We sell camera drones to hobby pilots online. We need a 10-inch FPV quadcopter for long flights over open country, sold ready built, without its battery.

1. Volume: 12,000 a year.
2. It carries our six-cell pack and nothing else: 22.2 V, 9 Ah, 1.1 kg, 160 x 60 x 55 mm, XT60 plug. The owner changes it without tools. Nothing may be hung from the craft or dropped from it.
3. It uses our stock 10 x 5 three-blade propellers with 5 mm bore, and our 19 mm analogue camera, which has two M2 threads a side, 6 mm apart.
4. Ready to fly, it weighs no more than 2.4 kg.
5. Thrust is at least 2.5 times the weight continuously, and 4 times for 10 s.
6. It cruises for at least 14 minutes on 80% of the pack.
7. Control reaches 10 km in open view, where the rules allow it.
8. The owner can set the camera anywhere from level to 40 degrees up.
9. The video antenna screws onto an SMA socket. Knocks there in transit and in grass cause returns, so the socket must survive them.
10. With the propellers off, it fits a carton of 420 x 350 x 160 mm inside, without being taken apart.
11. Owners break arms. They must be able to change one with hand tools and no soldering, and we want as few different spares as possible.
12. It stands unaided on level ground, with the frame at least 70 mm up, clear of short grass.
13. It flies in dry weather from -10 to 40 °C, with dust and strong sun.

The maker should be a general drone and electronics builder with machining, sheet work, plastics, rubber and board assembly, and with the usual suppliers of castings, extrusions, springs, wiring, motors and radio units.

**Design reasoning**

**Thrust and current**

I assume 1.0 kg for the craft. With the 1.1 kg pack that makes 2.1 kg, or 21 N. The brief then asks for 52 N continuously and 84 N for 10 s.

At 14,000 rpm the stock propeller lifts about 33 N and takes 0.56 N m. A 3115 outrunner of 900 KV gives 0.0106 N m per ampere, so 0.32 N m at its rated 30 A and 0.64 N m at 60 A. It turns the propeller directly, and the motor's own two ball bearings carry the thrust. I size the structure for 35 N a rotor.

Four motors at full throttle would draw about 180 A, but an XT60 bears 60 A for good and 120 A for 10 s. I therefore have the flight controller limit the total current to those two figures. Thrust goes with power to the two-thirds, so 132 N x (120/180)^(2/3) gives about 100 N, and 60 A gives about 63 N. At 63 N each motor needs 0.27 N m, inside its rating.

**Where the pack goes**

Under the frame, the pack would need longer legs and would take the first blow in a bad landing. On top its lower edge lies at the height of the blades, so the discs have to leave it room.

The motors need more than 254 mm between them fore and aft, and I use 272 mm, which leaves 18 mm between discs. If the spacing across were also 272 mm, the discs would come within 22 mm of the centreline at the pack's ends, where half the pack is 30 mm. With 330 mm across, they stay 51 mm away. This gives a wide X with arms at 35 degrees.

**Arms that owners can replace**

A one-piece X plate has the fewest joints, but one broken arm scraps it. Round tubes need clamps at both ends. I choose four separate flat arms, routed from carbon-epoxy sheet. Every hole goes straight through, so the same arm turned over fits the opposite hand, and one spare serves all corners.

The arm is 13 x 8 mm. From the motor to the outer root bolt is 176 mm:

- Lift at the tip: 35 x 176³ / (3 x 55,000 x 555) = 2 mm.
- Stress through the bolt hole: 6,160 N mm / (9.8 x 8² / 6) = 59 MPa, against 600 MPa for the sheet.
- With 131 g at the tip it rings at about 57 Hz.

The rotors hover at about 5,600 rpm, which is 93 Hz, so they pass the arm's resonance while spinning up. An arm 10 mm thick would ring at 80 Hz, too near hover. One of 6 mm would lift 4.9 mm.

The arm roots lie between a bottom and a middle plate, both 3 mm thick, and meet at the centre with 0.1 mm between them. A blow along one arm therefore runs into the other roots as well as the bolts. A 2 mm brace on each side ties the front arm to the rear one, so a sideways blow on one tip is shared.

**The deck**

The speed controller and flight controller stand on four M3 screws at 30.5 mm pitch, on silicone grommets. The screws' tips reach 27 mm above the deck and the battery strap needs 1.5 mm under the top plate. Standoffs of 33 mm, turned from 6061, leave 4.5 mm between the two.

The top plate is 2 mm thick. With 35 N on every rotor, the pack presses on it with about 75 N. Between the middle standoffs that gives 694 N mm / 20 mm³ = 35 MPa. A 20 mm strap holds the pack on a rubber pad.

The camera sits between two carbon side plates. One screw a side is the pivot, and the other runs in a 45 degree arc slot. The plates stand 0.1 mm taller than the standoffs, so the top plate clamps them and they need no brackets.

The speed controller is my main thermal concern. I estimate that it loses 5 W at 60 A and 16 W at 120 A. A stamped aluminium spreader lies on two gap pads over its transistors, open to the air that moves past in flight. A foam cover on the spreader shields the flight controller's barometer.

Under load in still air it would overheat all the same, so it senses its own temperature. From 90 °C the flight controller lowers the current limit steadily, to 25 A at 110 °C. That costs thrust, but 132 N x (25/180)^(2/3) still gives 35 N, 1.7 times the weight, which is enough to land.

**Radio, wires and socket**

For 10 km I use an 868/915 MHz receiver with two dipoles, tied to the rear arms at different angles so that they do not both point their weak ends at the pilot. Video goes out at 5.8 GHz from a finned transmitter on the rear deck.

A rigid bracket would pass a knock on the antenna into the socket. I mould the holder in TPU, so it gives. It presses onto the two tail standoffs and leans the socket back 30 degrees, midway between the rear discs.

Each motor's three leads lie side by side on top of the arm, 8.4 mm on a 13 mm width, under cable ties. One tie on the top plate's rail takes the pull of the battery leads off their solder pads.

Carbon conducts, so a battery lead rubbed through on a plate could short the pack and start a fire. Both leads are therefore 12 AWG wire with thin ETFE insulation, 3 mm across, in a braided polyester sleeve from the board to the plug. With the sleeve they measure 4.2 mm.

**Standing on the ground**

Four legs under the motors would stand firmly, but a leg caught in grass twists the arm, which is the part that owners already break. I use one central foot instead: a hollow pyramid moulded in ASA, open below and screwed under the middle of the bottom plate. Nothing in it moves, it has no wiring, and it carries no load in flight.

The centre of mass lies about 130 mm up. On a foot 52 mm square the craft would tip at some 10 degrees, and with the rotors turning that can cut someone. This foot is 150 mm square, so the craft tips at about 30 degrees.

A foot hung from one wall of a bracket would break at about 45 N, twice the weight. Here windows in the sides leave four corner legs, 2.4 mm thick, and a rim ties them together. If one corner alone takes 100 N, nearly five times the weight, its leg bears 100 x 50 / 143 mm³ = 35 MPa, against about 45 MPa for ASA. The foot weighs about 66 g.

**Making it**

At this volume routing suits the plates, since a changed hole needs no new tool. I keep inside corners wider than the 2 or 3 mm cutter. The holder and the foot repay moulds and get draft; the foot's windows need no slides, as its walls slope. The battery pad and foam cover are die-cut. The two circuit boards are FR4, assembled by machine and coated. Motors, propellers, camera, radios, plug and fasteners are bought.

**Assembly and service**

1. Press the nuts into the plates and braces. Bolt the arms between the plates, then add braces, standoffs and motors.
2. Fit the radios and lay their leads while the deck is open.
3. Solder plug and capacitor to the speed controller at the bench. Set it on the deck, solder the motor leads from above, and add the flight controller.
4. Fit camera and antenna holder, and close the top plate.
5. Add the foot, set the current limit and its fall with temperature, check the motor directions, and fit the propellers last.

To change an arm, the owner takes off the foot, the bottom plate, one brace and the motor, and cuts the ties. That is 24 screws and no soldering. The new arm needs new ties, and 20 of the screws need fresh thread lock.

**Check against the brief**

- Volume: routing, moulds and die-cutting suit 12,000 a year.
- Pack: missed as yet. It is strapped on top without tools, and the foot has no means of holding a load, but the joined plugs lack the clip that keeps them out of the disc.
- Propellers and camera: met. M5 shafts take the 5 mm bore, and side plates 19 mm apart hold the camera by M2 screws 6 mm apart.
- Mass: met, at 1.0 + 1.1 = 2.1 kg by estimate, against 2.4 kg.
- Thrust: about 3.0 times the weight continuously and 4.8 times for 10 s, by calculation; to be tested, also at 40 °C, where a hot speed controller may lower the current limit.
- Flight time: 0.8 x 9 Ah / 27 A = 16 minutes. The 27 A cruise current is an estimate; to be tested.
- Control at 10 km: to be tested.
- Camera: met, level to 45 degrees, where 40 are asked.
- Socket surviving knocks: to be tested.
- Carton: met, about 370 x 309 x 143 mm in 420 x 350 x 160 mm, with the propellers off and no antenna on the socket.
- Arm change: met, with one spare for all corners, though 24 screws is a lot.
- Standing: met on level ground, with the frame 80 mm up, above the 70 mm required.
- Climate: to be tested, at -10 °C and in dust and strong sun too. The speed controller at 40 °C is the main open point.

These weak spots remain:

- The foot's width and walls rest on sums. Tipping tests on slopes and in grass must confirm the width, and drop tests the walls, as a hard landing can still exceed 100 N on one corner. A leg breaks at about 45 x 143 / 50 = 129 N, so the landing load must be worked out first and the walls thickened to suit.
- The speed controller's cooling in flight still has to be tested. So does its limit under load in still air, which must fall before the board overheats.
- The battery plug hangs less than 5 mm outside the rear left disc. The owner must tuck the joined plugs against the pack before flight. A blade could cut the leads and short the pack, so a clip on the frame must hold plugs and leads out of the disc's reach. This need is missed. The length of the pack's own leads, a place for the joined plugs nearer the frame, the route of the craft's leads to it and the clip's grip have to be worked out together and tried in flight.
- There is no fuse, as one that blew in flight would drop the craft. Pulling the plug is the only hard isolation. The sleeves on the battery leads make a short less likely, but nothing would cut one off. This hazard stays open: before release the red battery lead needs a fuse near the plug, one that bears 120 A for 10 s and still blows on a short.

The model that follows doesn't have the plug's clip or the fuse. Both guard against injury, and so do the tipping, drop and heat tests, so all of them hold up the release.

design.py (build123d, millimetres) builds the pieces and their assembly, and ends with product, the parts list, where each made piece names the folder of its shop programs. Its other words: bodies: what moves as one, the first standing still; joins: how the copies of a body hold; joints: a tree, each at 0 in the pose drawn; holds_by: the pair that keeps a setting, or hand, or load; flexible: thin and springy; stops: copies that meet at the end of a range; cables: drawn only; order: each copy with the way it comes from, and how far; show: about six seconds of the product at work; in_place: wound, tied or threaded where it sits; yearly: how many are made in a year; spec: the ratings, loads, sizes and flows of such a product; drives: what moves each axis; tools: tool points with their payload; balances: it walks, flies, swims or balances. Part 1 of 2:

FILE: design.py
"""10-inch FPV quadcopter: carbon plate frame, four 3115 outrunners, three-blade propellers, two-board stack."""
import math

from build123d import *


# Layout: the nose points to +y; the rotors count rear right, front right, front left, rear left
MOTOR_X, MOTOR_Y = 165, 136
ARM_ANGLE = 35
QUADRANTS = [(1, -1), (1, 1), (-1, 1), (-1, -1)]
THRUST, BATTERY_LOAD = 35, 75  # newtons: one rotor at full throttle, and the battery on its pad in that climb
ROTOR_NAMES = ["rear right rotor", "front right rotor", "front left rotor", "rear left rotor"]
BLADE_ANGLES = [76, 10, 83, 45]
M3, M3_CLEAR, M2, M2_CLEAR = 3, 3.2, 2, 2.2
M3_CORE, TAP_RUN_OUT = 2.5, 2
PRESS_NUT_HOLE, PRESS_NUT_D, PRESS_NUT_H = 4.2, 5.6, 1.5  # broaching nut M3
KNURL_D, KNURL_ROOT_D, KNURL_L, KNURL_TEETH = 4.28, 4, 1.5, 18  # its teeth reach 4.7 and cut their own seats; drawn only just into the hole
DRAFT, SHUT_OFF = 0.6, 3

# Plates and their levels
CARBON_SHEET = "carbon-epoxy sheet, T700 plies at 0/90, 3K twill faces, 55 GPa, 600 MPa; fibres along and across the piece"
ARM_T, BOTTOM_T, MIDDLE_T, TOP_T, BRACE_T, CHEEK_T = 8, 3, 3, 2, 2, 2.5
STANDOFF_D, STANDOFF_L, STANDOFF_THREAD = 5.5, 33, 7.5
PINCH = 0.1  # the camera plates are taller than the standoffs by this, so the top plate clamps them
BOTTOM_Z = 80
ARM_Z = BOTTOM_Z + BOTTOM_T
MOTOR_Z = ARM_Z + ARM_T
DECK_Z = MOTOR_Z + MIDDLE_T
TOP_Z = DECK_Z + STANDOFF_L
ROOF_Z = TOP_Z + TOP_T

# Arm: x runs outward from the motor's axis; corners are (x, y, radius)
ARM_W = 13
MOTOR_PCD = 19  # 19 mm motor pattern, four M3
SHAFT_ACCESS_D = 8
ARM_TIP = (24.5, 0, 1.5)
ARM_PAD = [(17.5, 7.6, 14), (6.5, 12.4, 4.3), (0, 8.4, 2), (-6.5, 12.8, 4.3), (-15, ARM_W / 2, 12)]
ARM_EAR = [(-70, -ARM_W / 2, 2), (-70, -15.5, 2), (-53, -15.5, 2), (-47, -ARM_W / 2, 4)]
ARM_WINDOW = [(12.3, -5, 1.6), (20.5, 0, 1.6), (12.3, 5, 1.6)]
EAR_HOLES = [(-64, -10.8), (-56, -10.8)]
ROOT_GAP, ROOT_KEY_W, ROOT_Y = 0.05, 7, 37.5  # the four roots meet at the centre, 0.1 apart
ARM_BOLTS = [(4.2, 28.5), (21, 35)]  # clear of the foot's neck

# Plates: right halves, from nose to tail
NOSE_POST, MID_POST, TAIL_POST = (15, 93), (9.5, 32), (10.5, -96)
STACK = 30.5  # 30.5 mm board pattern, four M3
STACK_ACCESS_D = 6
FOOT_SCREW = (11, 7.5)
BOTTOM_HALF = [(12, 40, 6), (22, 42, 4), (28, 33, 4), (21, 22, 8)]
MIDDLE_HALF = [(10, 104, 4), (19, 98, 4), (19, 89, 5), (14.5, 84, 6), (14.5, 46, 4), (22, 42, 3), (28, 33, 4), (21, 22, 8),
               (21, -22, 8), (28, -33, 4), (22, -42, 3), (16, -46, 4), (16, -81, 2.5), (11, -85, 3), (15.5, -95, 4), (13, -101, 4)]
MIDDLE_WINDOWS = [(0, 0, 16, 20), (0, 84, 10, 22), (0, -66, 14, 22)]  # x, y, width, length
RAIL_X = 14  # the top plate's edge, where the ties go round it
TOP_HALF = [(8, 92.5, 9), (10, 104.5, 1.2), (16.8, 98, 6), (19.4, 92.5, 3.5), (15, 82, 14), (15, -22, 8), (16.5, -27, 6), (16.5, -48, 4),
            (RAIL_X, -54, 2), (RAIL_X, -59, 2), (15.8, -63, 3), (15.8, -86, 10), (14.8, -100.5, 3.5), (6.5, -100.5, 3), (4.5, -85, 3.5)]
TOP_WINDOW_HALF = [(2, -41, 3), (9, -50, 2), (4.5, -54, 2), (4.5, -60, 4), (3, -72, 2.5)]
NOSE_WINDOW = (72, 9, 26)  # y, width, length
TIE_SLOT = (12, -78, 2.4, 9)  # x, y, width, length
TIE_Y = -56.5
BRACE = [(114.3, 93, 3), (114.3, -93, 3), (129.8, -104, 3), (129.8, -82, 30), (121.5, -35, 150), (121.5, 25, 150), (129.8, 80, 30), (129.8, 104, 3)]
BRACE_WINDOW = [(123, 48, 1.2), (127.6, 81, 1.5), (121.3, 81, 1.5)]
BRACE_X = 118

# Camera and its side plates
CAMERA_W, CAMERA_L, LENS_D, LENS_L, CAMERA_TILT = 19, 14, 14, 12, 20  # 19 mm micro camera
CAMERA_Y, CAMERA_H, CAMERA_THREAD_L = 85, 12, 4
TILT_R, TILT_SLOT_W, TILT_ARC = 6, 2.3, 45  # the second screw of each side runs in an arc slot, from level upward
CHEEK_LOW, CHEEK_HIGH = -PINCH / 2, STANDOFF_L + PINCH / 2
CHEEK = [(-19, CHEEK_LOW, 1), (14, CHEEK_LOW, 1), (18, 8, 6), (16, 19, 6), (0, 23, 6), (-5, CHEEK_HIGH, 1), (-19, CHEEK_HIGH, 1), (-14, 16, 12)]
CHEEK_WINDOW = [(-11.5, 22, 1.5), (-4, 22, 1.5), (-7.5, 29.5, 1.5), (-14, 29.5, 1.5)]
TAB_Y, TAB_L, TAB_END_PLAY, TAB_SIDE_PLAY, RELIEF_D = -7, 10, 0.1, 0.2, 2.4

# Motor 3115, 900 KV, bought complete and balanced: z from the top of the arm
BASE_T, BASE_D, BASE_HUB_D, BASE_LOBE_W, BASE_FILLET = 4.5, 26, 18, 6.6, 1.6
BASE_NECK_D, BASE_H, BASE_RECESS_D, BASE_RECESS_H, RUNNING_GAP = 14.6, 27, 11, 4, 0.05
LEAD_IN = 0.3
STATOR_D, STATOR_H, STATOR_BORE, STATOR_Z, SLOTS = 31, 15, 13, 10, 12
YOKE_D, TOOTH_W, SHOE_T, SLOT_OPENING, COIL_END, AIR_GAP = 17, 2.2, 1, 1.8, 2.3, 0.25
BELL_D, BELL_Z, BELL_SEAM_Z, BELL_SEAM = 37, 9, 27.5, 0.25
RING_BORE = 35  # under the magnets
BELL_FLOOR_Z, BELL_RIM_Z, BELL_RIM_D, BELL_CROWN_Z, BELL_HUB_D, SEAT_Z = 28, 30.2, 32.4, 32, 13, 34
BELL_EDGE, SPOKES = 0.6, 6
SERRATIONS, SERRATION_DEPTH = 18, 0.3  # V-grooves in the seat, which the propeller's hub settles into
BELL_WINDOW = [(7.6, -2.7, 1.6), (14.6, -6.7, 1.6), (16.6, 0, 12), (14.6, 6.7, 1.6), (7.6, 2.7, 1.6)]
COLLAR_D, RETAINER_H = 7, 2.5
STUD_D, STUD_PITCH, STUD_THREAD_Z, SHAFT_TOP_Z = 5, 0.8, 40, 51.5  # M5 propeller shaft

# Propeller 10 x 5 x 3, bought moulded and balanced: radius, leading edge y and z, trailing edge y and z, thickness
BLADES, HUB_D, HUB_H, HUB_BORE, ROOT_FILLET, TRAILING_EDGE = 3, 17, 9, 5.05, 1.5, 0.3
HUB_GROOVE = (12.6, 14.6, 0.5)  # between the nut's seat and the rim: inner and outer diameter, depth
BLADE_ROWS = [(4, 4.4, 6.2, -4.4, 2.4, 3.6), (12, 6.9, 6.6, -6.0, 1.3, 3.4), (22, 10.1, 7.4, -8.1, -0.2, 3.1), (36, 11.3, 7.6, -8.7, -0.6, 2.7),
              (55, 11.5, 7.7, -7.7, 1.0, 2.2), (75, 10.7, 7.5, -6.3, 2.9, 1.8), (95, 8.7, 7.0, -4.7, 4.2, 1.4), (110, 6.1, 6.4, -3.7, 4.6, 1.0),
              (120, 3.7, 5.9, -3.0, 4.8, 0.7), (126.9, 1.2, 5.4, -2.4, 4.9, 0.5)]
AIRFOIL = [(0.015, 0.33), (0.06, 0.64), (0.15, 0.89), (0.3, 1), (0.55, 0.83), (0.8, 0.43), (1, 0)]  # share of the chord, share of the thickness
CAMBER = 0.04  # of the chord
HUB_POCKET_D, HUB_POCKET_PCD, HUB_POCKET_DEPTH = 2.8, 10.6, 6.5  # cored from below, between the blades

# Boards
BOARD_T, GROMMET_HOLE, GROMMET_D, GROMMET_FLANGE, NUT_H = 1.6, 4, 6.5, 3.5, 2.4
GROMMET_H = 2 * GROMMET_FLANGE + BOARD_T
ESC_W, ESC_L, FC_W, BOARD_R = 58, 57, 39, 3
ESC_Z = DECK_Z + NUT_H + GROMMET_FLANGE
FC_Z = ESC_Z + GROMMET_H
PHASE_PAD_X, PHASE_PAD_YS = 26.3, (2.85, 8.55, 22.2)
BATTERY_PAD, BATTERY_HOLE_D = (5.5, -25), 2.8
CAPACITOR_PADS, CAPACITOR_HOLE_D = [(14.5, -26.8), (18, -26.8)], 1  # plus, minus
GAP_PAD, GAP_PAD_X = (5, 50, 2), 21.3  # on the two rows of transistors
SPREADER_T, SPREADER_R, SPREADER_PLAY, SPREADER_NOTCH = 1, 1, 0.4, (24, 5)  # the notches leave the battery's pads and the two coils free
VTX_Y, VTX_W, VTX_PATTERN, VTX_SPACER_L, VTX_SINK_H, VTX_FINS = -66, 31, 25.5, 3, 7, 9  # 25.5 mm pattern, four M2
SOCKET_Z, CAMERA_SOCKET_X, VTX_SOCKET_X = 1.5, -5, 7  # the JST SH sockets stand at the boards' edges
RECEIVER, RECEIVER_Y, TAPE_T = (18, 22, 4.5), 52, 1
CAPACITOR_D, CAPACITOR_L, CAPACITOR_X, CAPACITOR_Y = 12.5, 25, 11.5, -64

# Antenna holder: y from the tail standoffs, z from the deck
SLEEVE_D, SLEEVE_MOUTH, SLEEVE_WAIST = 9.6, 5.6, 5.3  # the waist grips the standoff
WING_PLAN = [(6.4, -44, 0), (8.7, -44, 0), (8.7, -14, 24), (14.6, -2, 0), (12.5, -1, 0), (6.4, -13.5, 26)]
WING_CREST_Z = 37
WING_TOP = [(6, STANDOFF_L), (-12, STANDOFF_L), (-28, WING_CREST_Z), (-39.5, 26.5)]
WING_UNDER = [(-24, 12.5), (-6, 0), (6, 0)]
SMA_AT, SMA_TILT, SMA_D, SMA_HOLE = (0, -33.3, 33), 30, 6.35, 6.5  # SMA bulkhead, 1/4-36
SMA_L, SMA_AF, SMA_NUT_H, SMA_WASHER_T, SMA_TAIL_L = 8.5, 8, 2, 0.6, 6.5
SEAT_W, SEAT_T, SEAT_END_Y, SEAT_BOSS_D, SEAT_BOSS_H = 13.1, 2.2, -25.5, 10, 3  # the seat lies sunk between the wings
BOSS_FOOT, BOSS_FOOT_Y = (5.3, 6.3), -1  # half axes and centre: the boss spreads down the slope, for draft
HOLDER_PLAY, SEAT_RIB_T, SMA_HOLE_R = 0.25, 1.2, 1.8  # the hole is a rounded square, which the two mould halves can form
SMA_GRIP = SEAT_T + SEAT_BOSS_H

# Battery plug, pad and strap
PLUG_AT, PLUG, PLUG_CAP_L, PLUG_PITCH, PLUG_PIN_D, PLUG_SOCKET_L = (-31.5, -112, 112), (8.2, 16, 15.8), 5, 7.2, 3.5, 8  # XT60
PLUG_RIBS, PLUG_RIB_PITCH = 5, 1.3
PAD, PAD_Y, PAD_R = (26, 54, 2), 1, 1
COVER_HALF, COVER_T, COVER_X, COVER_Y = [(13, 0, 1), (13, 22, 12)], 4, 19.8, -6
STRAP_W, STRAP_T, STRAP_Y = 20, 1.5, 19
STRAP_UNDER = TOP_Z - STRAP_T / 2
STRAP = [(40.5, 101), (36.5, 109, 20), (33, 124, 25), (21, 138, 20), (-9, 140.5, 14), (-16.2, 131, 4), (-16.2, STRAP_UNDER, 1.5), (19.5, STRAP_UNDER, 6), (21.5, 108)]
BUCKLE_L, BUCKLE_WIRE, BUCKLE_LEAN = 15, 1.6, 30

# Leads, ties and dipoles; places along an arm count from the motor's axis
PHASE_WIRE_D, BATTERY_WIRE_D, CORE_D, LEAD_X = 2.8, 4.2, 0.8, 9.5  # 16, 12 and 30 AWG; the battery's leads are 3.0 in ETFE, plus a braided sleeve 0.6 thick
TIED_PITCH = 4.7  # the battery's leads cross their tie at a slant
SHRINK_U, SHRINK_L, SHRINK_WALL, SHRINK_SLOPE = -32, 13, 0.4, 10  # the sleeve on each motor's three leads
RED, BLACK, WHITE, YELLOW = "#b3262a rubber", "black rubber", "white rubber", "#c9b84a rubber"
TIE_W, TIE_T, TIE_HEAD = 2.5, 0.9, (4.2, 4.4, 3.2)
ARM_TIES = [(1, -82), (1, -147), (2, -78), (2, -147), (3, -77), (3, -147)]  # rotor, place
TAIL_TIE_U, TIE_TAIL = -147, [(5.5, 12), (12, 9.6), (19, 11), (24.5, 19.5)]
DIPOLE_US, DIPOLE_TIES = {0: -76, 3: -96}, [(0, -83), (0, -94), (3, -103)]
STEM_D, STEM_LS, DIPOLE_WIRE_D, DIPOLE_CAP, DIPOLE_RISE = 4, {0: 21, 3: 11}, 1.1, (2.3, 9), 4.4
STEM_Z = ARM_T + PHASE_WIRE_D + STEM_D / 2
RIGHT_DIPOLE = [(-60, 3, 0), (-46, -8, 0), (-20, -9, 0), (20, 9, 0), (33, 29, 0), (43, 45, 0)]
LEFT_DIPOLE = [(-44, 51, 7), (-31, 36, 3), (-18, 21, 0), (24, -28, 0), (42, -40, 0), (54, -37, 0)]

# Foot: a hollow pyramid, wide at the ground; its wall is measured level
FOOT_W, FOOT_NECK_W, FOOT_WALL, FOOT_WEB = 150, 36, 3, 3
FOOT_WINDOW_HALF = [(18, 45, 4), (44, 8, 6)]  # across, z, radius

ON_FLOOR = (Align.CENTER, Align.CENTER, Align.MIN)
HANGING = (Align.CENTER, Align.CENTER, Align.MAX)
COS, SIN = math.cos(math.radians(ARM_ANGLE)), math.sin(math.radians(ARM_ANGLE))


def outline(corners, plane=Plane.XY):
    """A face through corners (x, y, radius)."""
    with BuildSketch(plane) as sketch:
        with BuildLine():
            FilletPolyline(*[c[:2] for c in corners], radius=[c[2] for c in corners], close=True)
        make_face()
    return sketch.sketch


def both_sides(half):
    return [*half, *[(-x, y, r) for x, y, r in reversed(half)]]


def pair(x, y):
    return [(x, y), (-x, y)]


def four(x, y):
    return [(sx * x, sy * y) for sx, sy in QUADRANTS]


def to_arm(x, y):
    """A point of the frame's front right quarter, in the arm's own coordinates."""
    return ((x - MOTOR_X) * COS + (y - MOTOR_Y) * SIN, (y - MOTOR_Y) * COS - (x - MOTOR_X) * SIN)


def from_arm(u, v, rotor=1):
    """A point of an arm, in the frame; v counts away from the brace."""
    sx, sy = QUADRANTS[rotor]
    return (sx * (MOTOR_X + u * COS - v * SIN), sy * (MOTOR_Y + u * SIN + v * COS))


def heading(rotor):
    sx, sy = QUADRANTS[rotor]
    return math.degrees(math.atan2(sy * SIN, sx * COS))


def arm_edge_y(x, side):
    return MOTOR_Y + (x - MOTOR_X) * SIN / COS + side * ARM_W / 2 / COS


MID_POSTS = four(*MID_POST)
END_POSTS = pair(*NOSE_POST) + pair(*TAIL_POST)
BOLTS = [p for bolt in ARM_BOLTS for p in four(*bolt)]
STACK_HOLES = four(STACK / 2, STACK / 2)
VTX_HOLES = [(x, VTX_Y + y) for x, y in four(VTX_PATTERN / 2, VTX_PATTERN / 2)]
EAR_POINTS = [from_arm(*hole, rotor) for rotor in range(4) for hole in EAR_HOLES]
TAB_SLOTS = pair((CAMERA_W + CHEEK_T) / 2, CAMERA_Y + TAB_Y)
SPREADER_HOLE, SPREADER_X, SPREADER_Y = GROMMET_D + SPREADER_PLAY, GAP_PAD_X + GAP_PAD[0] / 2, GAP_PAD[1] / 2
SPREADER_END = [(SPREADER_NOTCH[0] / 2, SPREADER_Y - SPREADER_NOTCH[1]), (SPREADER_NOTCH[0] / 2, SPREADER_Y), (SPREADER_X, SPREADER_Y)]
SPREADER_OUTLINE = both_sides([*[(x, -y, SPREADER_R) for x, y in SPREADER_END], *[(x, y, SPREADER_R) for x, y in reversed(SPREADER_END)]])
SEAT = Plane(SMA_AT).rotated((SMA_TILT, 0, 0)).offset(-SEAT_BOSS_H)
SLOPE = math.tan(math.radians(DRAFT))


# Frame. Every plate is routed from the carbon sheet named in CARBON_SHEET. An arm then lifts 2 mm at full thrust, bears 60 MPa at its bolt and rings at 57 Hz.

def make_arm():
    shoulder_x = (ROOT_Y - arm_edge_y(0, 1)) * COS / SIN
    root = [(shoulder_x, ROOT_Y, 6), (ROOT_GAP, ROOT_Y, 1), (ROOT_GAP, ROOT_GAP, 1), (ROOT_KEY_W, ROOT_GAP, 1), (ROOT_KEY_W, arm_edge_y(ROOT_KEY_W, -1), 3)]
    corners = [ARM_TIP, *ARM_PAD, *[(*to_arm(x, y), r) for x, y, r in root], *ARM_EAR, *[(x, -y, r) for x, y, r in reversed(ARM_PAD)]]
    with BuildPart() as arm:
        extrude(outline(corners), ARM_T)
        extrude(outline(ARM_WINDOW), ARM_T, mode=Mode.SUBTRACT)
        Hole(SHAFT_ACCESS_D / 2)
        with PolarLocations(MOTOR_PCD / 2, 4, 45):
            Hole(M3_CLEAR / 2)
        with Locations(*[to_arm(*p) for p in (*ARM_BOLTS, MID_POST)], *EAR_HOLES):
            Hole(M3_CLEAR / 2)
    return arm.part


def make_brace():
    with BuildPart() as brace:
        extrude(outline([(x - BRACE_X, y, r) for x, y, r in BRACE]), BRACE_T)
        extrude(outline([(x - BRACE_X, y, r) for x, y, r in BRACE_WINDOW]), BRACE_T, mode=Mode.SUBTRACT)
        with Locations(*[(x - BRACE_X, y) for x, y in EAR_POINTS if x > 0]):
            Hole(PRESS_NUT_HOLE / 2)
    return brace.part


def make_bottom_plate():
    with BuildPart() as plate:
        extrude(outline(both_sides([*BOTTOM_HALF, *[(x, -y, r) for x, y, r in reversed(BOTTOM_HALF)]])), BOTTOM_T)
        with Locations(*BOLTS, *MID_POSTS):
            Hole(M3_CLEAR / 2)
        with Locations(*STACK_HOLES):
            Hole(STACK_ACCESS_D / 2)
        with Locations(*four(*FOOT_SCREW)):
            Hole(PRESS_NUT_HOLE / 2)
    return plate.part


def tab_slots():
    with BuildSketch() as slots:
        with Locations(*TAB_SLOTS):
            Rectangle(CHEEK_T + TAB_SIDE_PLAY, TAB_L + TAB_END_PLAY)
            with GridLocations(CHEEK_T + TAB_SIDE_PLAY, TAB_L + TAB_END_PLAY - RELIEF_D, 2, 2):
                Circle(RELIEF_D / 2)  # the cutter runs out sideways, so the tab's ends bear on flat faces
    return slots.sketch


def make_middle_plate():
    with BuildPart() as plate:
        extrude(outline(both_sides(MIDDLE_HALF)), MIDDLE_T)
        with BuildSketch():
            for x, y, width, length in MIDDLE_WINDOWS:
                with Locations((x, y)):
                    RectangleRounded(width, length, 4)
        extrude(amount=MIDDLE_T, mode=Mode.SUBTRACT)
        extrude(tab_slots(), MIDDLE_T, mode=Mode.SUBTRACT)
        with Locations(*MID_POSTS, *END_POSTS, *STACK_HOLES):
            Hole(M3_CLEAR / 2)
        with Locations(*BOLTS):
            Hole(PRESS_NUT_HOLE / 2)
        with Locations(*VTX_HOLES):
            Hole(M2_CLEAR / 2)
    return plate.part


def make_top_plate():
    (x, y, width, length), (nose_y, nose_w, nose_l) = TIE_SLOT, NOSE_WINDOW
    with BuildPart() as plate:
        extrude(outline(both_sides(TOP_HALF)), TOP_T)
        with BuildSketch():
            add(outline(both_sides(TOP_WINDOW_HALF)))
            with Locations((0, nose_y)):
                SlotOverall(nose_l, nose_w, rotation=90)
            with Locations(*pair(x, y)):
                SlotOverall(length, width, rotation=90)
        extrude(amount=TOP_T, mode=Mode.SUBTRACT)
        with Locations(*MID_POSTS, *END_POSTS):
            Hole(M3_CLEAR / 2)
    return plate.part


def make_camera_plate():
    """x runs forward from the camera's pivot, y up from the deck."""
    with BuildLine() as swing:
        CenterArc((0, CAMERA_H), TILT_R, 90, TILT_ARC)
    with BuildPart() as plate:
        with BuildSketch():
            add(outline(CHEEK))
            with Locations((TAB_Y, 0)):
                Rectangle(TAB_L, 2 * MIDDLE_T)
            with Locations(*[(TAB_Y + side * (TAB_L + RELIEF_D) / 2, CHEEK_LOW) for side in (-1, 1)]):
                Circle(RELIEF_D / 2, mode=Mode.SUBTRACT)  # lets the shoulders seat beside the tab
            add(outline(CHEEK_WINDOW), mode=Mode.SUBTRACT)
            SlotArc(swing.edge(), TILT_SLOT_W, mode=Mode.SUBTRACT)
        extrude(amount=CHEEK_T)
        with Locations((0, CAMERA_H)):
            Hole(M2_CLEAR / 2)
    return plate.part


def make_standoff():
    with BuildPart() as post:
        Cylinder(STANDOFF_D / 2, STANDOFF_L, align=ON_FLOOR)
        chamfer(post.edges().filter_by(GeomType.CIRCLE), LEAD_IN)
        with Locations((0, 0, 0), (0, 0, STANDOFF_L)):
            Hole(M3 / 2, STANDOFF_THREAD)
            Hole(M3_CORE / 2, STANDOFF_THREAD + TAP_RUN_OUT)
    return post.part


# Motor, a bought unit: its bearings and its single magnets are not drawn

def half_section(points):
    """The half section of a round piece, from (diameter, z)."""
    with BuildSketch(Plane.XZ) as section:
        Polygon(*[(d / 2, z) for d, z in points], align=None)
    return section.sketch


def make_motor_base():
    bore = STUD_D + 2 * RUNNING_GAP
    with BuildPart() as base:
        with BuildSketch() as cross:
            Circle(BASE_HUB_D / 2)
            for angle in (45, -45):
                SlotOverall(BASE_D, BASE_LOBE_W, rotation=angle)
            fillet([v for v in cross.vertices() if abs(math.hypot(v.X, v.Y) - BASE_HUB_D / 2) < 0.01 and abs(v.X * v.Y) > 1], BASE_FILLET)
        extrude(amount=BASE_T)
        revolve(half_section([(0, BASE_T), (BASE_NECK_D, BASE_T), (BASE_NECK_D, STATOR_Z), (STATOR_BORE, STATOR_Z), (STATOR_BORE, BASE_H), (0, BASE_H)]), Axis.Z)
        revolve(half_section([(0, 0), (BASE_RECESS_D, 0), (BASE_RECESS_D, BASE_RECESS_H), (bore, BASE_RECESS_H), (bore, BASE_H), (0, BASE_H)]), Axis.Z, mode=Mode.SUBTRACT)
        with PolarLocations(MOTOR_PCD / 2, 4, 45):
            Hole(M3 / 2)
    return base.part


def make_stator_core():
    with BuildPart() as core:
        with BuildSketch():
            Circle(STATOR_D / 2)
            Circle(STATOR_D / 2 - SHOE_T, mode=Mode.SUBTRACT)
            with PolarLocations(STATOR_D / 2, SLOTS, 180 / SLOTS):
                Rectangle(3 * SHOE_T, SLOT_OPENING, mode=Mode.SUBTRACT)
            with PolarLocations((STATOR_D - SHOE_T) / 4, SLOTS):
                Rectangle((STATOR_D - SHOE_T) / 2, TOOTH_W)
            Circle(YOKE_D / 2)
            Circle(STATOR_BORE / 2, mode=Mode.SUBTRACT)
        extrude(amount=STATOR_H)
    return core.part


def make_stator_winding():
    inner, outer = YOKE_D / 2 + 0.1, STATOR_D / 2 - SHOE_T - 0.4
    with BuildPart() as coil:
        for r in (inner, outer):
            width = 2 * r * math.tan(math.pi / SLOTS) - 0.5
            with BuildSketch(Plane.YZ.offset(r)):
                RectangleRounded(width, STATOR_H + 2 * COIL_END, 1.8)
        loft()
        Box(STATOR_D, TOOTH_W, STATOR_H, mode=Mode.SUBTRACT)
    with BuildPart() as winding:
        with Locations((0, 0, STATOR_H / 2)):
            with PolarLocations(0, SLOTS):
                add(coil.part)
        with Locations((0, 0, -COIL_END)):
            Torus(inner + 1.5, 0.7)  # the wires that link the coils
    return winding.part


def make_bell():
    """The cap with its steel ring and magnets; z as in the motor."""
    gap_d, high = STATOR_D + 2 * AIR_GAP, STATOR_Z + STATOR_H
    with BuildPart() as bell:
        revolve(half_section([(STUD_D, BELL_FLOOR_Z), (BELL_RIM_D, BELL_FLOOR_Z), (BELL_RIM_D, high), (gap_d, high), (gap_d, STATOR_Z), (RING_BORE, STATOR_Z), (RING_BORE, BELL_Z),
                              (BELL_D - 2 * LEAD_IN, BELL_Z), (BELL_D, BELL_Z + LEAD_IN), (BELL_D, BELL_SEAM_Z - BELL_SEAM), (BELL_D - 2 * BELL_SEAM, BELL_SEAM_Z), (BELL_D, BELL_SEAM_Z + BELL_SEAM),
                              (BELL_D, BELL_RIM_Z - BELL_EDGE), (BELL_D - 2 * BELL_EDGE, BELL_RIM_Z), (BELL_RIM_D, BELL_RIM_Z),
                              (BELL_HUB_D, BELL_CROWN_Z), (BELL_HUB_D, SEAT_Z), (STUD_D, SEAT_Z)]), Axis.Z)
        with BuildSketch(Plane.XY.offset(BELL_FLOOR_Z)):
            with PolarLocations(0, SPOKES):
                add(outline(BELL_WINDOW))
        extrude(amount=SEAT_Z - BELL_FLOOR_Z, mode=Mode.SUBTRACT)
        with Locations((0, 0, SEAT_Z)):
            with PolarLocations((BELL_HUB_D + STUD_D) / 4, SERRATIONS):
                Box(STUD_D, SERRATION_DEPTH * math.sqrt(2), SERRATION_DEPTH * math.sqrt(2), rotation=(45, 0, 0), mode=Mode.SUBTRACT)
    return bell.part


def make_shaft():
    """With the screw and washer that retain it; z as in the motor."""
    low, high = BASE_RECESS_H - RUNNING_GAP, BASE_H + RUNNING_GAP
    with BuildPart() as shaft:
        revolve(half_section([(0, low - RETAINER_H), (COLLAR_D, low - RETAINER_H), (COLLAR_D, low), (STUD_D, low), (STUD_D, high), (COLLAR_D, high), (COLLAR_D, BELL_FLOOR_Z), (STUD_D, BELL_FLOOR_Z),
                              (STUD_D, SHAFT_TOP_Z - 2 * LEAD_IN), (STUD_D - 4 * LEAD_IN, SHAFT_TOP_Z), (0, SHAFT_TOP_Z)]), Axis.Z)
    return shaft.part


def make_lead_sleeve():
    """It runs along x, round three leads side by side."""
    with BuildPart() as sleeve:
        with BuildSketch(Plane.YZ):
            SlotCenterToCenter(2 * PHASE_WIRE_D, PHASE_WIRE_D + 2 * SHRINK_WALL)
            SlotCenterToCenter(2 * PHASE_WIRE_D, PHASE_WIRE_D, mode=Mode.SUBTRACT)
        extrude(amount=SHRINK_L)
    return sleeve.part


def make_ring(bore, outside, height):
    with BuildPart() as ring:
        Cylinder(outside / 2, height, align=ON_FLOOR)
        Hole(bore / 2)
    return ring.part


# Propellers

def blade_section(row, hand):
    """A cambered aerofoil with a round nose and a thin trailing edge."""
    r, nose_y, nose_z, tail_y, tail_z, thick = row
    nose = Vector(r, hand * nose_y, nose_z)
    chord = Vector(r, hand * tail_y, tail_z) - nose
    up = chord.cross(Vector(hand, 0, 0)).normalized()
    skin = lambda side: [nose + chord * share + up * (4 * CAMBER * share * (1 - share) * chord.length + side * (full * (thick - TRAILING_EDGE * share) + TRAILING_EDGE * share) / 2)
                         for share, full in AIRFOIL]
    roots = [math.sqrt(share) for share, _ in AIRFOIL]
    with BuildLine() as section:
        round_nose = Edge.make_spline([*reversed(skin(1)), nose, *skin(-1)], parameters=[*[-t for t in reversed(roots)], 0, *roots])
        add(round_nose)
        Line(round_nose @ 1, round_nose @ 0)
    return Face(section.wire())


def make_propeller(hand):
    """hand 1 turns anticlockwise seen from above, -1 clockwise."""
    with BuildPart() as blade:
        loft([blade_section(row, hand) for row in BLADE_ROWS])
    with BuildPart() as propeller:
        Cylinder(HUB_D / 2, HUB_H, rotation=(0, 0, 180 / BLADES), align=ON_FLOOR)
        with PolarLocations(0, BLADES):
            add(blade.part)
        fillet([edge for edge in propeller.edges().filter_by(GeomType.BSPLINE) if all(abs(math.hypot((edge @ t).X, (edge @ t).Y) - HUB_D / 2) < 0.01 for t in (0, 0.5, 1))], ROOT_FILLET)
        with Locations((0, 0, HUB_H - HUB_GROOVE[2])):
            add(make_ring(*HUB_GROOVE), mode=Mode.SUBTRACT)
        Hole(HUB_BORE / 2)
        with PolarLocations(HUB_POCKET_PCD / 2, BLADES, 180 / BLADES):
            Hole(HUB_POCKET_D / 2, HUB_POCKET_DEPTH)
    return propeller.part


def make_propeller_ccw():
    return make_propeller(1)


def make_propeller_cw():
    return make_propeller(-1)


# Boards

def make_speed_controller():
    with BuildPart() as board:
        with BuildSketch():
            RectangleRounded(ESC_W, ESC_L, BOARD_R / 2)
        extrude(amount=BOARD_T)
        with Locations(*STACK_HOLES):
            Hole(GROMMET_HOLE / 2)
        with Locations(*pair(*BATTERY_PAD)):
            Hole(BATTERY_HOLE_D / 2)
        with Locations(*CAPACITOR_PADS):
            Hole(CAPACITOR_HOLE_D / 2)
    return board.part


def make_heat_spreader():
    """It lies on the gap pads, and the four grommets locate it"""
    with BuildPart() as plate:
        extrude(outline(SPREADER_OUTLINE), SPREADER_T, dir=(0, 0, 1))
        with Locations(*STACK_HOLES):
            Hole(SPREADER_HOLE / 2)
    return plate.part


def make_flight_controller():
    with BuildPart() as board:
        with BuildSketch():
            RectangleRounded(FC_W, FC_W, BOARD_R)
        extrude(amount=BOARD_T)
        with Locations(*STACK_HOLES):
            Hole(GROMMET_HOLE / 2)
    return board.part


# Mouldings and pads

def side_profile(points, reach):
    """A prism across x through points (y, z)."""
    with BuildPart() as prism:
        with BuildSketch(Plane.YZ):
            Polygon(*points, align=None)
        extrude(amount=reach, both=True)
    return prism.part


def seat_room():
    """What lies between the wings above the socket's seat."""
    with BuildPart() as room:
        with BuildSketch(SEAT):
            Rectangle(SEAT_W, 2 * SEAT_W)
        extrude(amount=SEAT_W, taper=-SHUT_OFF)
        split(bisect_by=Plane.XZ.offset(-SEAT_END_Y))
    return room.part


def make_antenna_holder():
    """Two sleeves for the tail standoffs, two flaring wings, and the socket's seat between them."""
    crest = Plane.XY.offset(WING_CREST_Z)
    with BuildPart() as seat:
        with BuildSketch(SEAT):
            Rectangle(SEAT_W + SEAT_T, 2 * SEAT_W)
        extrude(amount=-SEAT_T)
        with BuildSketch(SEAT.offset(-SEAT_T)):
            with GridLocations(SMA_AF + HOLDER_PLAY + SEAT_RIB_T, 0, 2, 1):
                Rectangle(SEAT_RIB_T, 2 * SEAT_W)  # two ribs keep the socket from turning
        extrude(amount=-SMA_NUT_H)
        split(bisect_by=Plane.XZ.offset(-SEAT_END_Y))
    with BuildPart() as holder:
        extrude(outline(WING_PLAN, crest), WING_CREST_Z, dir=(0, 0, -1), taper=DRAFT)
        with Locations((TAIL_POST[0], 0, 0)):
            Cone(SLEEVE_D / 2 - SLOPE * WING_CREST_Z, SLEEVE_D / 2, WING_CREST_Z, align=ON_FLOOR)
            add(sleeve_bore(), mode=Mode.SUBTRACT)
        mirror(about=Plane.YZ)
        add(seat.part)
        add(side_profile(WING_TOP + WING_UNDER, 2 * TAIL_POST[0]), mode=Mode.INTERSECT)
        add(seat_room(), mode=Mode.SUBTRACT)
        with BuildSketch(SEAT):
            with Locations((0, BOSS_FOOT_Y)):
                Ellipse(*BOSS_FOOT)
        with BuildSketch(SEAT.offset(SEAT_BOSS_H)):
            Circle(SEAT_BOSS_D / 2)
        loft()
        add(socket_hole(), mode=Mode.SUBTRACT)
    return holder.part


def socket_hole():
    with BuildPart() as hole:
        with BuildSketch(SEAT.offset(-SEAT_T)):
            RectangleRounded(SMA_HOLE, SMA_HOLE, SMA_HOLE_R)
        extrude(amount=SMA_GRIP)
    return hole.part


def sleeve_bore():
    with BuildPart() as bore:
        revolve(half_section([(0, 0), (SLEEVE_MOUTH, 0), (SLEEVE_WAIST, STANDOFF_L / 2), (SLEEVE_MOUTH, STANDOFF_L), (0, STANDOFF_L)]), Axis.Z)
    return bore.part


def make_side_cover():
    """Foam that keeps grit and the propellers' wash off the flight controller's barometer; y runs up from its foot."""
    with BuildPart() as cover:
        extrude(outline(both_sides(COVER_HALF)), COVER_T, dir=(0, 0, 1))
    return cover.part


def make_battery_pad():
    with BuildPart() as pad:
        with BuildSketch():
            RectangleRounded(PAD[0], PAD[1], PAD_R)
        extrude(amount=PAD[2])
    return pad.part


def foot_block(inset, top):
    """A pyramid's stump from the ground up to a level, lying inside the foot's skin by inset."""
    with BuildPart() as block:
        for z in (0, top):
            width = FOOT_W - (FOOT_W - FOOT_NECK_W) * z / BOTTOM_Z - 2 * inset
            with BuildSketch(Plane.XY.offset(z)):
                RectangleRounded(width, width, width / 10)
        loft()
    return block.part


def make_foot():
    """Open below; the windows leave four corner legs, tied by a rim. z as in the craft."""
    with BuildPart() as foot:
        add(foot_block(0, BOTTOM_Z))
        add(foot_block(FOOT_WALL, BOTTOM_Z - FOOT_WEB), mode=Mode.SUBTRACT)
        for plane in (Plane.XZ, Plane.YZ):
            extrude(outline(both_sides(FOOT_WINDOW_HALF), plane), FOOT_W, both=True, mode=Mode.SUBTRACT)
        with Locations(*[(x, y, BOTTOM_Z) for x, y in four(*FOOT_SCREW)]):
            Hole(M3_CLEAR / 2 + 0.1, 2 * FOOT_WEB)
    return foot.part


# Bought pieces

def make_button_screw(length):
    """ISO 7380, M3."""
    with BuildPart() as screw:
        with BuildSketch(Plane.XZ):
            with BuildLine():
                Polyline((1.3, 1.65), (0, 1.65), (0, -length), (1.15, -length), (M3 / 2, 0.35 - length), (M3 / 2, 0), (2.85, 0), (2.85, 0.25))
                RadiusArc((2.85, 0.25), (1.3, 1.65), -3)
            make_face()
        revolve(axis=Axis.Z)
        with BuildSketch(Plane.XY.offset(1.65)):
            RegularPolygon(1, 6, major_radius=False)
        extrude(amount=-1.1, mode=Mode.SUBTRACT)
    return screw.part


def make_cap_screw(d, length):
    """ISO 4762."""
    head, key = {M2: (3.8, 1.5), M3: (5.5, 2.5)}[d]
    with BuildPart() as screw:
        revolve(half_section([(0, -length), (0.77 * d, -length), (d, 0.12 * d - length), (d, 0), (head, 0), (head, 0.9 * d), (head - 0.2 * d, d), (0, d)]), Axis.Z)
        with BuildSketch(Plane.XY.offset(d)):
            RegularPolygon(key / 2, 6, major_radius=False)
        extrude(amount=-0.55 * d, mode=Mode.SUBTRACT)
    return screw.part


def make_nut(d, flats, height, collar=0, flange=0):
    """A hexagon nut; collar: the height of a nylon insert's crimp; flange: its diameter."""
    with BuildPart() as nut:
        with BuildSketch():
            RegularPolygon(flats / 2, 6, major_radius=False)
        extrude(amount=height)
        Cone(0.48 * flats + 1.7 * height, 0.48 * flats, height, align=ON_FLOOR, mode=Mode.INTERSECT)
        if collar:
            revolve(half_section([(0, height), (0.94 * flats, height), (0.94 * flats, height + collar / 2), (0.8 * flats, height + collar), (0, height + collar)]), Axis.Z)
        if flange:
            revolve(half_section([(0, 0), (flange, 0), (flange, 1), (flats - 0.2, 1.9), (0, 1.9)]), Axis.Z)
        Hole(d / 2)
    return nut.part


def make_press_nut():
    with BuildPart() as nut:
        Cylinder(PRESS_NUT_D / 2, PRESS_NUT_H, align=ON_FLOOR)
        with BuildSketch():
            Polygon(*[Vector((KNURL_ROOT_D if k % 2 else KNURL_D) / 2, 0).rotate(Axis.Z, k * 180 / KNURL_TEETH) for k in range(2 * KNURL_TEETH)], align=None)
        extrude(amount=-KNURL_L)
        Hole(M3 / 2)
    return nut.part


def make_grommet():
    """z = 0 is the board's underside."""
    with BuildPart() as grommet:
        revolve(half_section([(M3, -GROMMET_FLANGE), (GROMMET_D - 1, -GROMMET_FLANGE), (GROMMET_D, -1), (GROMMET_D, 0), (GROMMET_HOLE, 0), (GROMMET_HOLE, BOARD_T), (GROMMET_D, BOARD_T),
                              (GROMMET_D, BOARD_T + 1), (GROMMET_D - 1, BOARD_T + GROMMET_FLANGE), (M3, BOARD_T + GROMMET_FLANGE)]), Axis.Z)
    return grommet.part


def camera_places(x):
    return [Pos(side * x, 0, z) * Rot(0, side * 90, 0) for z in (0, TILT_R) for side in (1, -1)]


def make_camera():
    """It looks along +y; the origin lies on its pivot. Its four M2 threads are brass bushes, drawn as part of the case"""
    with BuildPart() as camera:
        Box(CAMERA_W, CAMERA_L, CAMERA_W)
        fillet(camera.edges().filter_by(Axis.Y), 2)
        with Locations(Pos(0, CAMERA_L / 2, 0) * Rot(-90, 0, 0)):
            Cylinder(LENS_D / 2 - 1, LENS_L / 2, align=ON_FLOOR)
            with Locations((0, 0, LENS_L / 2)):
                Cylinder(LENS_D / 2, LENS_L / 2, align=ON_FLOOR)
            with Locations((0, 0, LENS_L)):
                Hole(LENS_D / 2 - 2, 0.8)
        with Locations(*camera_places(CAMERA_W / 2)):
            Hole(M2 / 2, CAMERA_THREAD_L)
    return camera.part


def make_video_transmitter():
    with BuildPart() as unit:
        with BuildSketch():
            RectangleRounded(VTX_W, VTX_W, 2.5)
        extrude(amount=BOARD_T + VTX_SINK_H)
        with Locations((0, 0, BOARD_T + VTX_SINK_H)):
            with GridLocations(0, 3.2, 1, VTX_FINS - 1):
                Box(VTX_W, 1.8, VTX_SINK_H / 2, align=HANGING, mode=Mode.SUBTRACT)
        with Locations(*[(x, y - VTX_Y, BOARD_T) for x, y in VTX_HOLES]):
            Box(6.6, 6.6, VTX_SINK_H, align=ON_FLOOR, mode=Mode.SUBTRACT)
            Hole(M2_CLEAR / 2)
    return unit.part


def make_receiver():
    with BuildPart() as unit:
        Box(*RECEIVER, align=ON_FLOOR)
        fillet(unit.edges().filter_by(Axis.Y), 1.2)
    return unit.part


def make_foam_tape():
    with BuildPart() as tape:
        Box(RECEIVER[0] - 3, RECEIVER[1] - 2, TAPE_T, align=ON_FLOOR)
    return tape.part


def make_gap_pad():
    with BuildPart() as pad:
        Box(*GAP_PAD, align=ON_FLOOR)
    return pad.part


def make_capacitor():
    with BuildPart() as can:
        Cylinder(CAPACITOR_D / 2, CAPACITOR_L, align=ON_FLOOR)
        fillet(can.edges().filter_by(GeomType.CIRCLE), 0.8)
        Hole(CAPACITOR_D / 2 - 1.5, 0.3)
        with Locations((0, 0, CAPACITOR_L - 3)):
            Torus(CAPACITOR_D / 2 + 0.4, 0.9, mode=Mode.SUBTRACT)
    return can.part

def make_sma_socket():
    """z = 0 is the top of the holder's boss."""
    with BuildPart() as socket:
        revolve(half_section([(0, -SMA_GRIP - SMA_TAIL_L), (3.6, -SMA_GRIP - SMA_TAIL_L), (3.6, -SMA_GRIP), (SMA_D, -SMA_GRIP), (SMA_D, SMA_L - 0.4), (SMA_D - 0.8, SMA_L),
                              (4.6, SMA_L), (4.6, SMA_L - 2), (0, SMA_L - 2)]), Axis.Z)
        with BuildSketch(Plane.XY.offset(-SMA_GRIP)):
            RegularPolygon(SMA_AF / 2, 6, major_radius=False, rotation=30)
        extrude(amount=-SMA_NUT_H)
    return socket.part


def plug_section(inset):
    half_w, half_h, cut = PLUG[0] / 2 - inset, PLUG[2] / 2 - inset, 2.4 - inset / 2
    return outline(both_sides([(half_w - cut, half_h, 0.4), (half_w, half_h - cut, 0.4), (half_w, -half_h, 0.6)]), Plane.XZ)


def make_plug_housing():
    """The mouth lies on y = 0 and faces -y."""
    with BuildPart() as housing:
        extrude(plug_section(0), PLUG[1], dir=(0, 1, 0))
        extrude(plug_section(0.8), PLUG_SOCKET_L, dir=(0, 1, 0), mode=Mode.SUBTRACT)
        with Locations(*[(x, 0.7 * PLUG[1], 0) for x in (-PLUG[0] / 2, PLUG[0] / 2)]):
            with GridLocations(0, PLUG_RIB_PITCH, 1, PLUG_RIBS):
                Box(0.8, PLUG_RIB_PITCH / 2, 9, mode=Mode.SUBTRACT)  # ribbed finger grips
        with Locations(*PLUG_PINS):
            Hole(PLUG_PIN_D / 2, 2 * PLUG[1])
    return housing.part


def make_plug_pin():
    with BuildPart() as pin:
        Cylinder(PLUG_PIN_D / 2, PLUG[1] + PLUG_CAP_L - 1, align=ON_FLOOR)
        chamfer(pin.edges().group_by(Axis.Z)[0], 0.4)
        Hole(0.9, 6)
    return pin.part


def make_plug_cap():
    with BuildPart() as cap:
        extrude(plug_section(0), PLUG_CAP_L, dir=(0, 1, 0))
        with Locations(*PLUG_PINS):
            Hole(BATTERY_WIRE_D / 2, 2 * PLUG[1])
    return cap.part


PLUG_PINS = [Pos(0, 1, side * PLUG_PITCH / 2) * Rot(-90, 0, 0) for side in (-1, 1)]


def make_strap():
    with BuildPart() as strap:
        with BuildSketch(Plane.XZ):
            with BuildLine():
                FilletPolyline(*[c[:2] for c in STRAP], radius=[c[2] for c in STRAP[1:-1]])
                offset(amount=STRAP_T / 2)
            make_face()
            with Locations(STRAP[0]):
                Circle(BUCKLE_WIRE / 2 + STRAP_T)
                Circle(BUCKLE_WIRE / 2, mode=Mode.SUBTRACT)
        extrude(amount=STRAP_W / 2, both=True)
    return strap.part


def make_buckle():
    """The bar that the strap is sewn round lies along y."""
    with BuildPart() as buckle:
        with BuildLine() as path:
            half = STRAP_W / 2 + BUCKLE_WIRE
            FilletPolyline((0, -half), (BUCKLE_L, -half), (BUCKLE_L, half), (0, half), radius=BUCKLE_WIRE, close=True)
        with BuildSketch(path.wire() ^ 0):
            Circle(BUCKLE_WIRE / 2)
        sweep(path=path.wire())
    return buckle.part


def make_tie(bundle, head, tail=()):
    """A cable tie drawn round the section bundle, which lies across x; head: (y, z, angle)."""
    with BuildPart() as tie:
        with BuildSketch(Plane.YZ):
            add(offset(bundle, TIE_T, mode=Mode.PRIVATE))
            if tail:
                with BuildLine():
                    FilletPolyline(*tail, radius=9)
                    offset(amount=TIE_T / 2)
                make_face()
        extrude(amount=TIE_W / 2, both=True)
        with Locations(Pos(0, *head[:2]) * Rot(head[2], 0, 0)):
            Box(*TIE_HEAD, align=ON_FLOOR)
        with BuildSketch(Plane.YZ):
            add(bundle)
        extrude(amount=TIE_HEAD[0], both=True, mode=Mode.SUBTRACT)
    return tie.part


def arm_bundle(crest):
    return outline(both_sides([*crest, (ARM_W / 2, ARM_T, 0), (ARM_W / 2, 0, 0)]))


LEADS_CREST = [(1.5 * PHASE_WIRE_D + 0.3, ARM_T + PHASE_WIRE_D + 0.1, 1.2)]
LEADS_HEAD = (5.2, ARM_T + 1.7, -52)


def make_arm_tie():
    return make_tie(arm_bundle(LEADS_CREST), LEADS_HEAD)


def make_tailed_tie():
    return make_tie(arm_bundle(LEADS_CREST), LEADS_HEAD, TIE_TAIL)


def make_dipole_tie():
    lean = math.atan2(STEM_Z - ARM_T, ARM_W / 2) + math.asin(STEM_D / 2 / math.hypot(STEM_Z - ARM_T, ARM_W / 2))
    apex = (0, ARM_T + ARM_W / 2 * math.tan(lean), STEM_D / 2)
    return make_tie(outline([apex, (ARM_W / 2, ARM_T, 0), (ARM_W / 2, 0, 0), (-ARM_W / 2, 0, 0), (-ARM_W / 2, ARM_T, 0)]), (5, ARM_T + 1.7, -50))


def rail_bundle(x, width, d):
    """The top plate's side rail, with round things of diameter d under it; z = 0 is the plate's underside."""
    inner, outer, half, r = TOP_WINDOW_HALF[2][0], RAIL_X, width / 2, d / 2
    return outline([(inner, TOP_T, 0), (outer, TOP_T, 0), (max(outer, x + half), -0.4 * r, 0.5 * r), (x + half, -d, 0.9 * r), (x - half, -d, 0.9 * r), (inner, 0, 0)])


def make_capacitor_tie():
    return make_tie(rail_bundle(CAPACITOR_X, CAPACITOR_D, CAPACITOR_D), (CAPACITOR_X, -CAPACITOR_D, 180))


def make_lead_tie():
    """Round both battery leads: it takes the pull of unplugging off their pads."""
    return make_tie(rail_bundle(LEAD_X, 2 * TIED_PITCH + 0.6, BATTERY_WIRE_D + 0.2), (LEAD_X, -BATTERY_WIRE_D - 0.2, 180))


def make_dipole(points, rotor):
    """A T antenna; the origin is the middle of its crossbar, and its stem lies along the arm."""
    cap_d, cap_l = DIPOLE_CAP
    with BuildPart() as dipole:
        with BuildLine() as wire:
            FilletPolyline(*points, radius=25)
        path = wire.wire()
        with BuildSketch(path ^ 0):
            Circle(DIPOLE_WIRE_D / 2)
        sweep(path=path)
        for end, way in ((0, -1), (1, 1)):
            with Locations(Plane(path @ end - (path % end) * way, z_dir=(path % end) * way)):
                Cylinder(cap_d / 2, cap_l, align=ON_FLOOR)
        with Locations(Plane((0, 0, 0), z_dir=points[3])):
            Cylinder(STEM_D / 2 - 0.3, 3 * STEM_D)
        with Locations(Rot(0, 0, heading(rotor))):
            with Locations((0, 0, -DIPOLE_RISE / 2)):
                Box(STEM_D + 1, STEM_D + 1, DIPOLE_RISE + STEM_D + 0.4)
            with Locations(Pos(0, 0, -DIPOLE_RISE) * Rot(0, -90, 0)):
                Cylinder(STEM_D / 2, STEM_LS[rotor], align=ON_FLOOR)
    return dipole.part


def make_right_dipole():
    return make_dipole(RIGHT_DIPOLE, 0)


def make_left_dipole():
    return make_dipole(LEFT_DIPOLE, 3)


# Places

UPSIDE_DOWN = Rot(180, 0, 0)
MOTORS = [Pos(*from_arm(0, 0, k), MOTOR_Z) * Rot(0, 0, heading(k)) for k in range(4)]
PROPELLERS = [Pos(*from_arm(0, 0, k), MOTOR_Z + SEAT_Z) * Rot(0, 0, angle) for k, angle in enumerate(BLADE_ANGLES)]
HOLDER = Pos(0, TAIL_POST[1], DECK_Z)
SMA = HOLDER * Pos(SMA_AT) * Rot(SMA_TILT, 0, 0)
CAMERA = Pos(0, CAMERA_Y, DECK_Z + CAMERA_H) * Rot(CAMERA_TILT, 0, 0)
VTX_Z = DECK_Z + VTX_SPACER_L
ESC_TOP, FC_TOP = ESC_Z + BOARD_T, FC_Z + BOARD_T
SHRINK = Pos(SHRINK_U, 0, (PHASE_WIRE_D / 2 + SHRINK_WALL) * math.cos(math.radians(SHRINK_SLOPE))) * Rot(0, -SHRINK_SLOPE, 0)


def above(points, z):
    return [Pos(x, y, z) for x, y in points]


def below(points, z):
    return [Pos(x, y, z) * UPSIDE_DOWN for x, y in points]


def in_motors(z):
    return [motor * Pos(0, 0, z) for motor in MOTORS]


def on_arm(rotor, u):
    """Across an arm, with +y toward its brace."""
    return Pos(*from_arm(u, 0, rotor), ARM_Z) * Rot(0, 0, heading(rotor) + 180 * (rotor % 2))


def dipole_place(rotor):
    return Pos(*from_arm(DIPOLE_US[rotor], 0, rotor), ARM_Z + STEM_Z + DIPOLE_RISE)


if __name__ == "__main__":
    arm, brace, camera_plate, standoff = make_arm(), make_brace(), make_camera_plate(), make_standoff()
    base, core, winding, bell, shaft, sleeve, gap_pad = make_motor_base(), make_stator_core(), make_stator_winding(), make_bell(), make_shaft(), make_lead_sleeve(), make_gap_pad()
    ccw, cw, propeller_nut = make_propeller_ccw(), make_propeller_cw(), make_nut(STUD_D, 8, 5.2, collar=1.8, flange=11.8)
    button = {length: make_button_screw(length) for length in (8, 12, 16, 20, 30)}
    cap_screw, camera_screw, vtx_screw = make_cap_screw(M3, 12), make_cap_screw(M2, 5), make_cap_screw(M2, 12)
    nut, lock_nut, vtx_nut = make_nut(M3, 5.5, NUT_H), make_nut(M3, 5.5, NUT_H, collar=1.6), make_nut(M2, 4, 2, collar=1)
    press_nut, grommet, spacer, pin, arm_tie, dipole_tie = make_press_nut(), make_grommet(), make_ring(M2_CLEAR, 4, VTX_SPACER_L), make_plug_pin(), make_arm_tie(), make_dipole_tie()
    assembly = Compound(children=[
        Pos(0, 0, MOTOR_Z) * make_middle_plate(),  # Middle plate-1
        Pos(0, 0, BOTTOM_Z) * make_bottom_plate(),  # Bottom plate-1
        Pos(0, 0, TOP_Z) * make_top_plate(),  # Top plate-1
        *[motor * (Pos(0, 0, -ARM_T) if k % 2 else UPSIDE_DOWN) * arm for k, motor in enumerate(MOTORS)],  # Arm
        Pos(BRACE_X, 0, ARM_Z - BRACE_T) * brace,  # Brace-1
        Pos(-BRACE_X, 0, ARM_Z) * Rot(0, 180, 0) * brace,  # Brace-2
        *[Pos(x, CAMERA_Y, DECK_Z) * Plane.YZ.location * camera_plate for x in (CAMERA_W / 2, -CAMERA_W / 2 - CHEEK_T)],  # Camera plate
        *[place * standoff for place in above(MID_POSTS + END_POSTS, DECK_Z)],  # Standoff
        *[place * press_nut for place in above(BOLTS, DECK_Z) + below(EAR_POINTS, ARM_Z - BRACE_T) + above(four(*FOOT_SCREW), ARM_Z)],  # Press nut
        *[place * button[16] for place in below(BOLTS, BOTTOM_Z)],  # Arm bolt, thread lock
        *[place * button[20] for place in below(MID_POSTS, BOTTOM_Z)],  # Root screw, thread lock
        *[place * button[8] for place in below(END_POSTS, MOTOR_Z) + above(MID_POSTS + END_POSTS, ROOF_Z)],  # Plate screw, thread lock
        *[place * button[8] for place in below(four(*FOOT_SCREW), BOTTOM_Z - FOOT_WEB)],  # Foot screw, nylon patch
        *[place * button[12] for place in above(EAR_POINTS, MOTOR_Z)],  # Brace screw, thread lock
        *[motor * hole * Pos(0, 0, -ARM_T) * UPSIDE_DOWN * cap_screw for motor in MOTORS for hole in PolarLocations(MOTOR_PCD / 2, 4, 45)],  # Motor screw, thread lock
        *[place * base for place in MOTORS],  # Motor base
        *[place * core for place in in_motors(STATOR_Z)],  # Stator core
        *[place * winding for place in in_motors(STATOR_Z)],  # Stator winding
        *[place * shaft for place in MOTORS],  # Shaft
        *[place * bell for place in MOTORS],  # Bell
        *[place * SHRINK * sleeve for place in MOTORS],  # Lead sleeve
        *[place * ccw for place in PROPELLERS[0::2]],  # Propeller CCW
        *[place * cw for place in PROPELLERS[1::2]],  # Propeller CW
        *[place * Pos(0, 0, HUB_H) * propeller_nut for place in PROPELLERS],  # Propeller nut
        *[place * button[30] for place in below(STACK_HOLES, MOTOR_Z)],  # Stack screw, thread lock
        *[place * nut for place in above(STACK_HOLES, DECK_Z)],  # Stack nut
        Pos(0, 0, ESC_Z) * make_speed_controller(),  # Speed controller-1
        *[place * gap_pad for place in above(pair(GAP_PAD_X, 0), ESC_TOP)],  # Thermal pad
        Pos(0, 0, ESC_TOP + GAP_PAD[2]) * make_heat_spreader(),  # Heat spreader-1
        Pos(0, 0, FC_Z) * make_flight_controller(),  # Flight controller-1
        *[place * grommet for place in above(STACK_HOLES, ESC_Z) + above(STACK_HOLES, FC_Z)],  # Grommet
        *[place * lock_nut for place in above(STACK_HOLES, FC_Z + BOARD_T + GROMMET_FLANGE)],  # Stack lock nut
        Pos(COVER_X, COVER_Y, ESC_TOP + GAP_PAD[2] + SPREADER_T) * Plane.YZ.location * make_side_cover(),  # Side cover-1
        Pos(0, VTX_Y, VTX_Z) * make_video_transmitter(),  # Video transmitter-1
        *[place * spacer for place in above(VTX_HOLES, DECK_Z)],  # Transmitter spacer
        *[place * vtx_screw for place in above(VTX_HOLES, VTX_Z + BOARD_T)],  # Transmitter screw
        *[place * vtx_nut for place in below(VTX_HOLES, MOTOR_Z)],  # Transmitter lock nut
        Pos(0, RECEIVER_Y, DECK_Z) * make_foam_tape(),  # Foam tape-1
        Pos(0, RECEIVER_Y, DECK_Z + TAPE_T) * make_receiver(),  # Receiver-1
        CAMERA * make_camera(),  # Camera-1
        *[CAMERA * place * camera_screw for place in camera_places(CAMERA_W / 2 + CHEEK_T)],  # Camera screw, nylon patch
        HOLDER * make_antenna_holder(),  # Antenna holder-1
        SMA * make_sma_socket(),  # SMA socket-1
        SMA * make_ring(SMA_HOLE, 10, SMA_WASHER_T),  # SMA lock washer-1
        SMA * Pos(0, 0, SMA_WASHER_T) * make_nut(SMA_D, SMA_AF, SMA_NUT_H),  # SMA nut-1
        Pos(CAPACITOR_X, CAPACITOR_Y, TOP_Z - CAPACITOR_D / 2) * Rot(-90, 0, 0) * make_capacitor(),  # Capacitor-1
        Pos(PLUG_AT) * make_plug_housing(),  # Battery plug-1
        *[Pos(PLUG_AT) * place * pin for place in PLUG_PINS],  # Battery plug pin
        Pos(PLUG_AT) * Pos(0, PLUG[1], 0) * make_plug_cap(),  # Battery plug cap-1
        Pos(0, PAD_Y, ROOF_Z) * make_battery_pad(),  # Battery pad-1
        Pos(0, STRAP_Y, 0) * make_strap(),  # Strap-1
        Pos(STRAP[0][0], STRAP_Y, STRAP[0][1]) * Rot(0, 90 - BUCKLE_LEAN, 0) * make_buckle(),  # Strap buckle-1
        dipole_place(0) * make_right_dipole(),  # Right dipole-1
        dipole_place(3) * make_left_dipole(),  # Left dipole-1
        *[on_arm(*where) * arm_tie for where in ARM_TIES],  # Arm tie
        on_arm(0, TAIL_TIE_U) * make_tailed_tie(),  # Uncut tie-1
        *[on_arm(*where) * dipole_tie for where in DIPOLE_TIES],  # Dipole tie
        Pos(0, TIE_Y, TOP_Z) * Rot(0, 0, -90) * make_capacitor_tie(),  # Capacitor tie-1
        Pos(0, TIE_Y, TOP_Z) * Rot(0, 0, 90) * make_lead_tie(),  # Lead tie-1
        Pos(0, 0, 0) * make_foot(),  # Foot-1
    ])


def copies(name, *numbers):
    return [f"{name}-{n}" for n in numbers]


def span(name, first, count):
    return copies(name, *range(first, first + count))


def thread(male, d, pitch, start, end):
    return {"male": male, "d": d, "pitch": pitch, "from": list(start), "to": list(end)}


def carbon(folder):
    return {"folder": folder, "material": "phenolic laminate", "stock": CARBON_SHEET, "finish": "#1d1d1f plastic"}


def blackened(name):
    return {"bought": name, "finish": "blackened steel"}


def cable_tie():
    return {"bought": "cable tie 2.5 x 100, black UV-stabilised nylon, 80 N", "material": "pa66", "finish": "black plastic", "grams": 0.2, "flexible": True}


def motor_part(material, finish, grams, *threads):
    return {"bought": "brushless outrunner motor 3115, 900 KV, 60 A, M5 shaft, balanced", "material": material, "finish": finish, "grams": grams, "threads": list(threads)}


def stock_propeller(hand):
    return {"bought": f"three-blade propeller 10 x 5, {hand}, 5 mm bore, glass-filled nylon, balanced", "material": "PA6-GF30", "finish": "#2a2a2b plastic", "grams": 15}


def rotor_copies(k):
    return [*[f"{name}-{k + 1}" for name in ("Shaft", "Bell", "Propeller nut")], f"Propeller {'CW' if k % 2 else 'CCW'}-{k // 2 + 1}"]


UP, DOWN = [0, 0, 1], [0, 0, -1]


def put(what, way=UP, travel=60):
    return {"put": [what] if isinstance(what, str) else what, "from": list(way), "travel": travel}


def motor_steps(k):
    return [put([f"{name}-{k + 1}" for name in ("Motor base", "Stator core", "Stator winding", "Shaft", "Bell")]), put(span("Motor screw, thread lock", 4 * k + 1, 4), DOWN)]
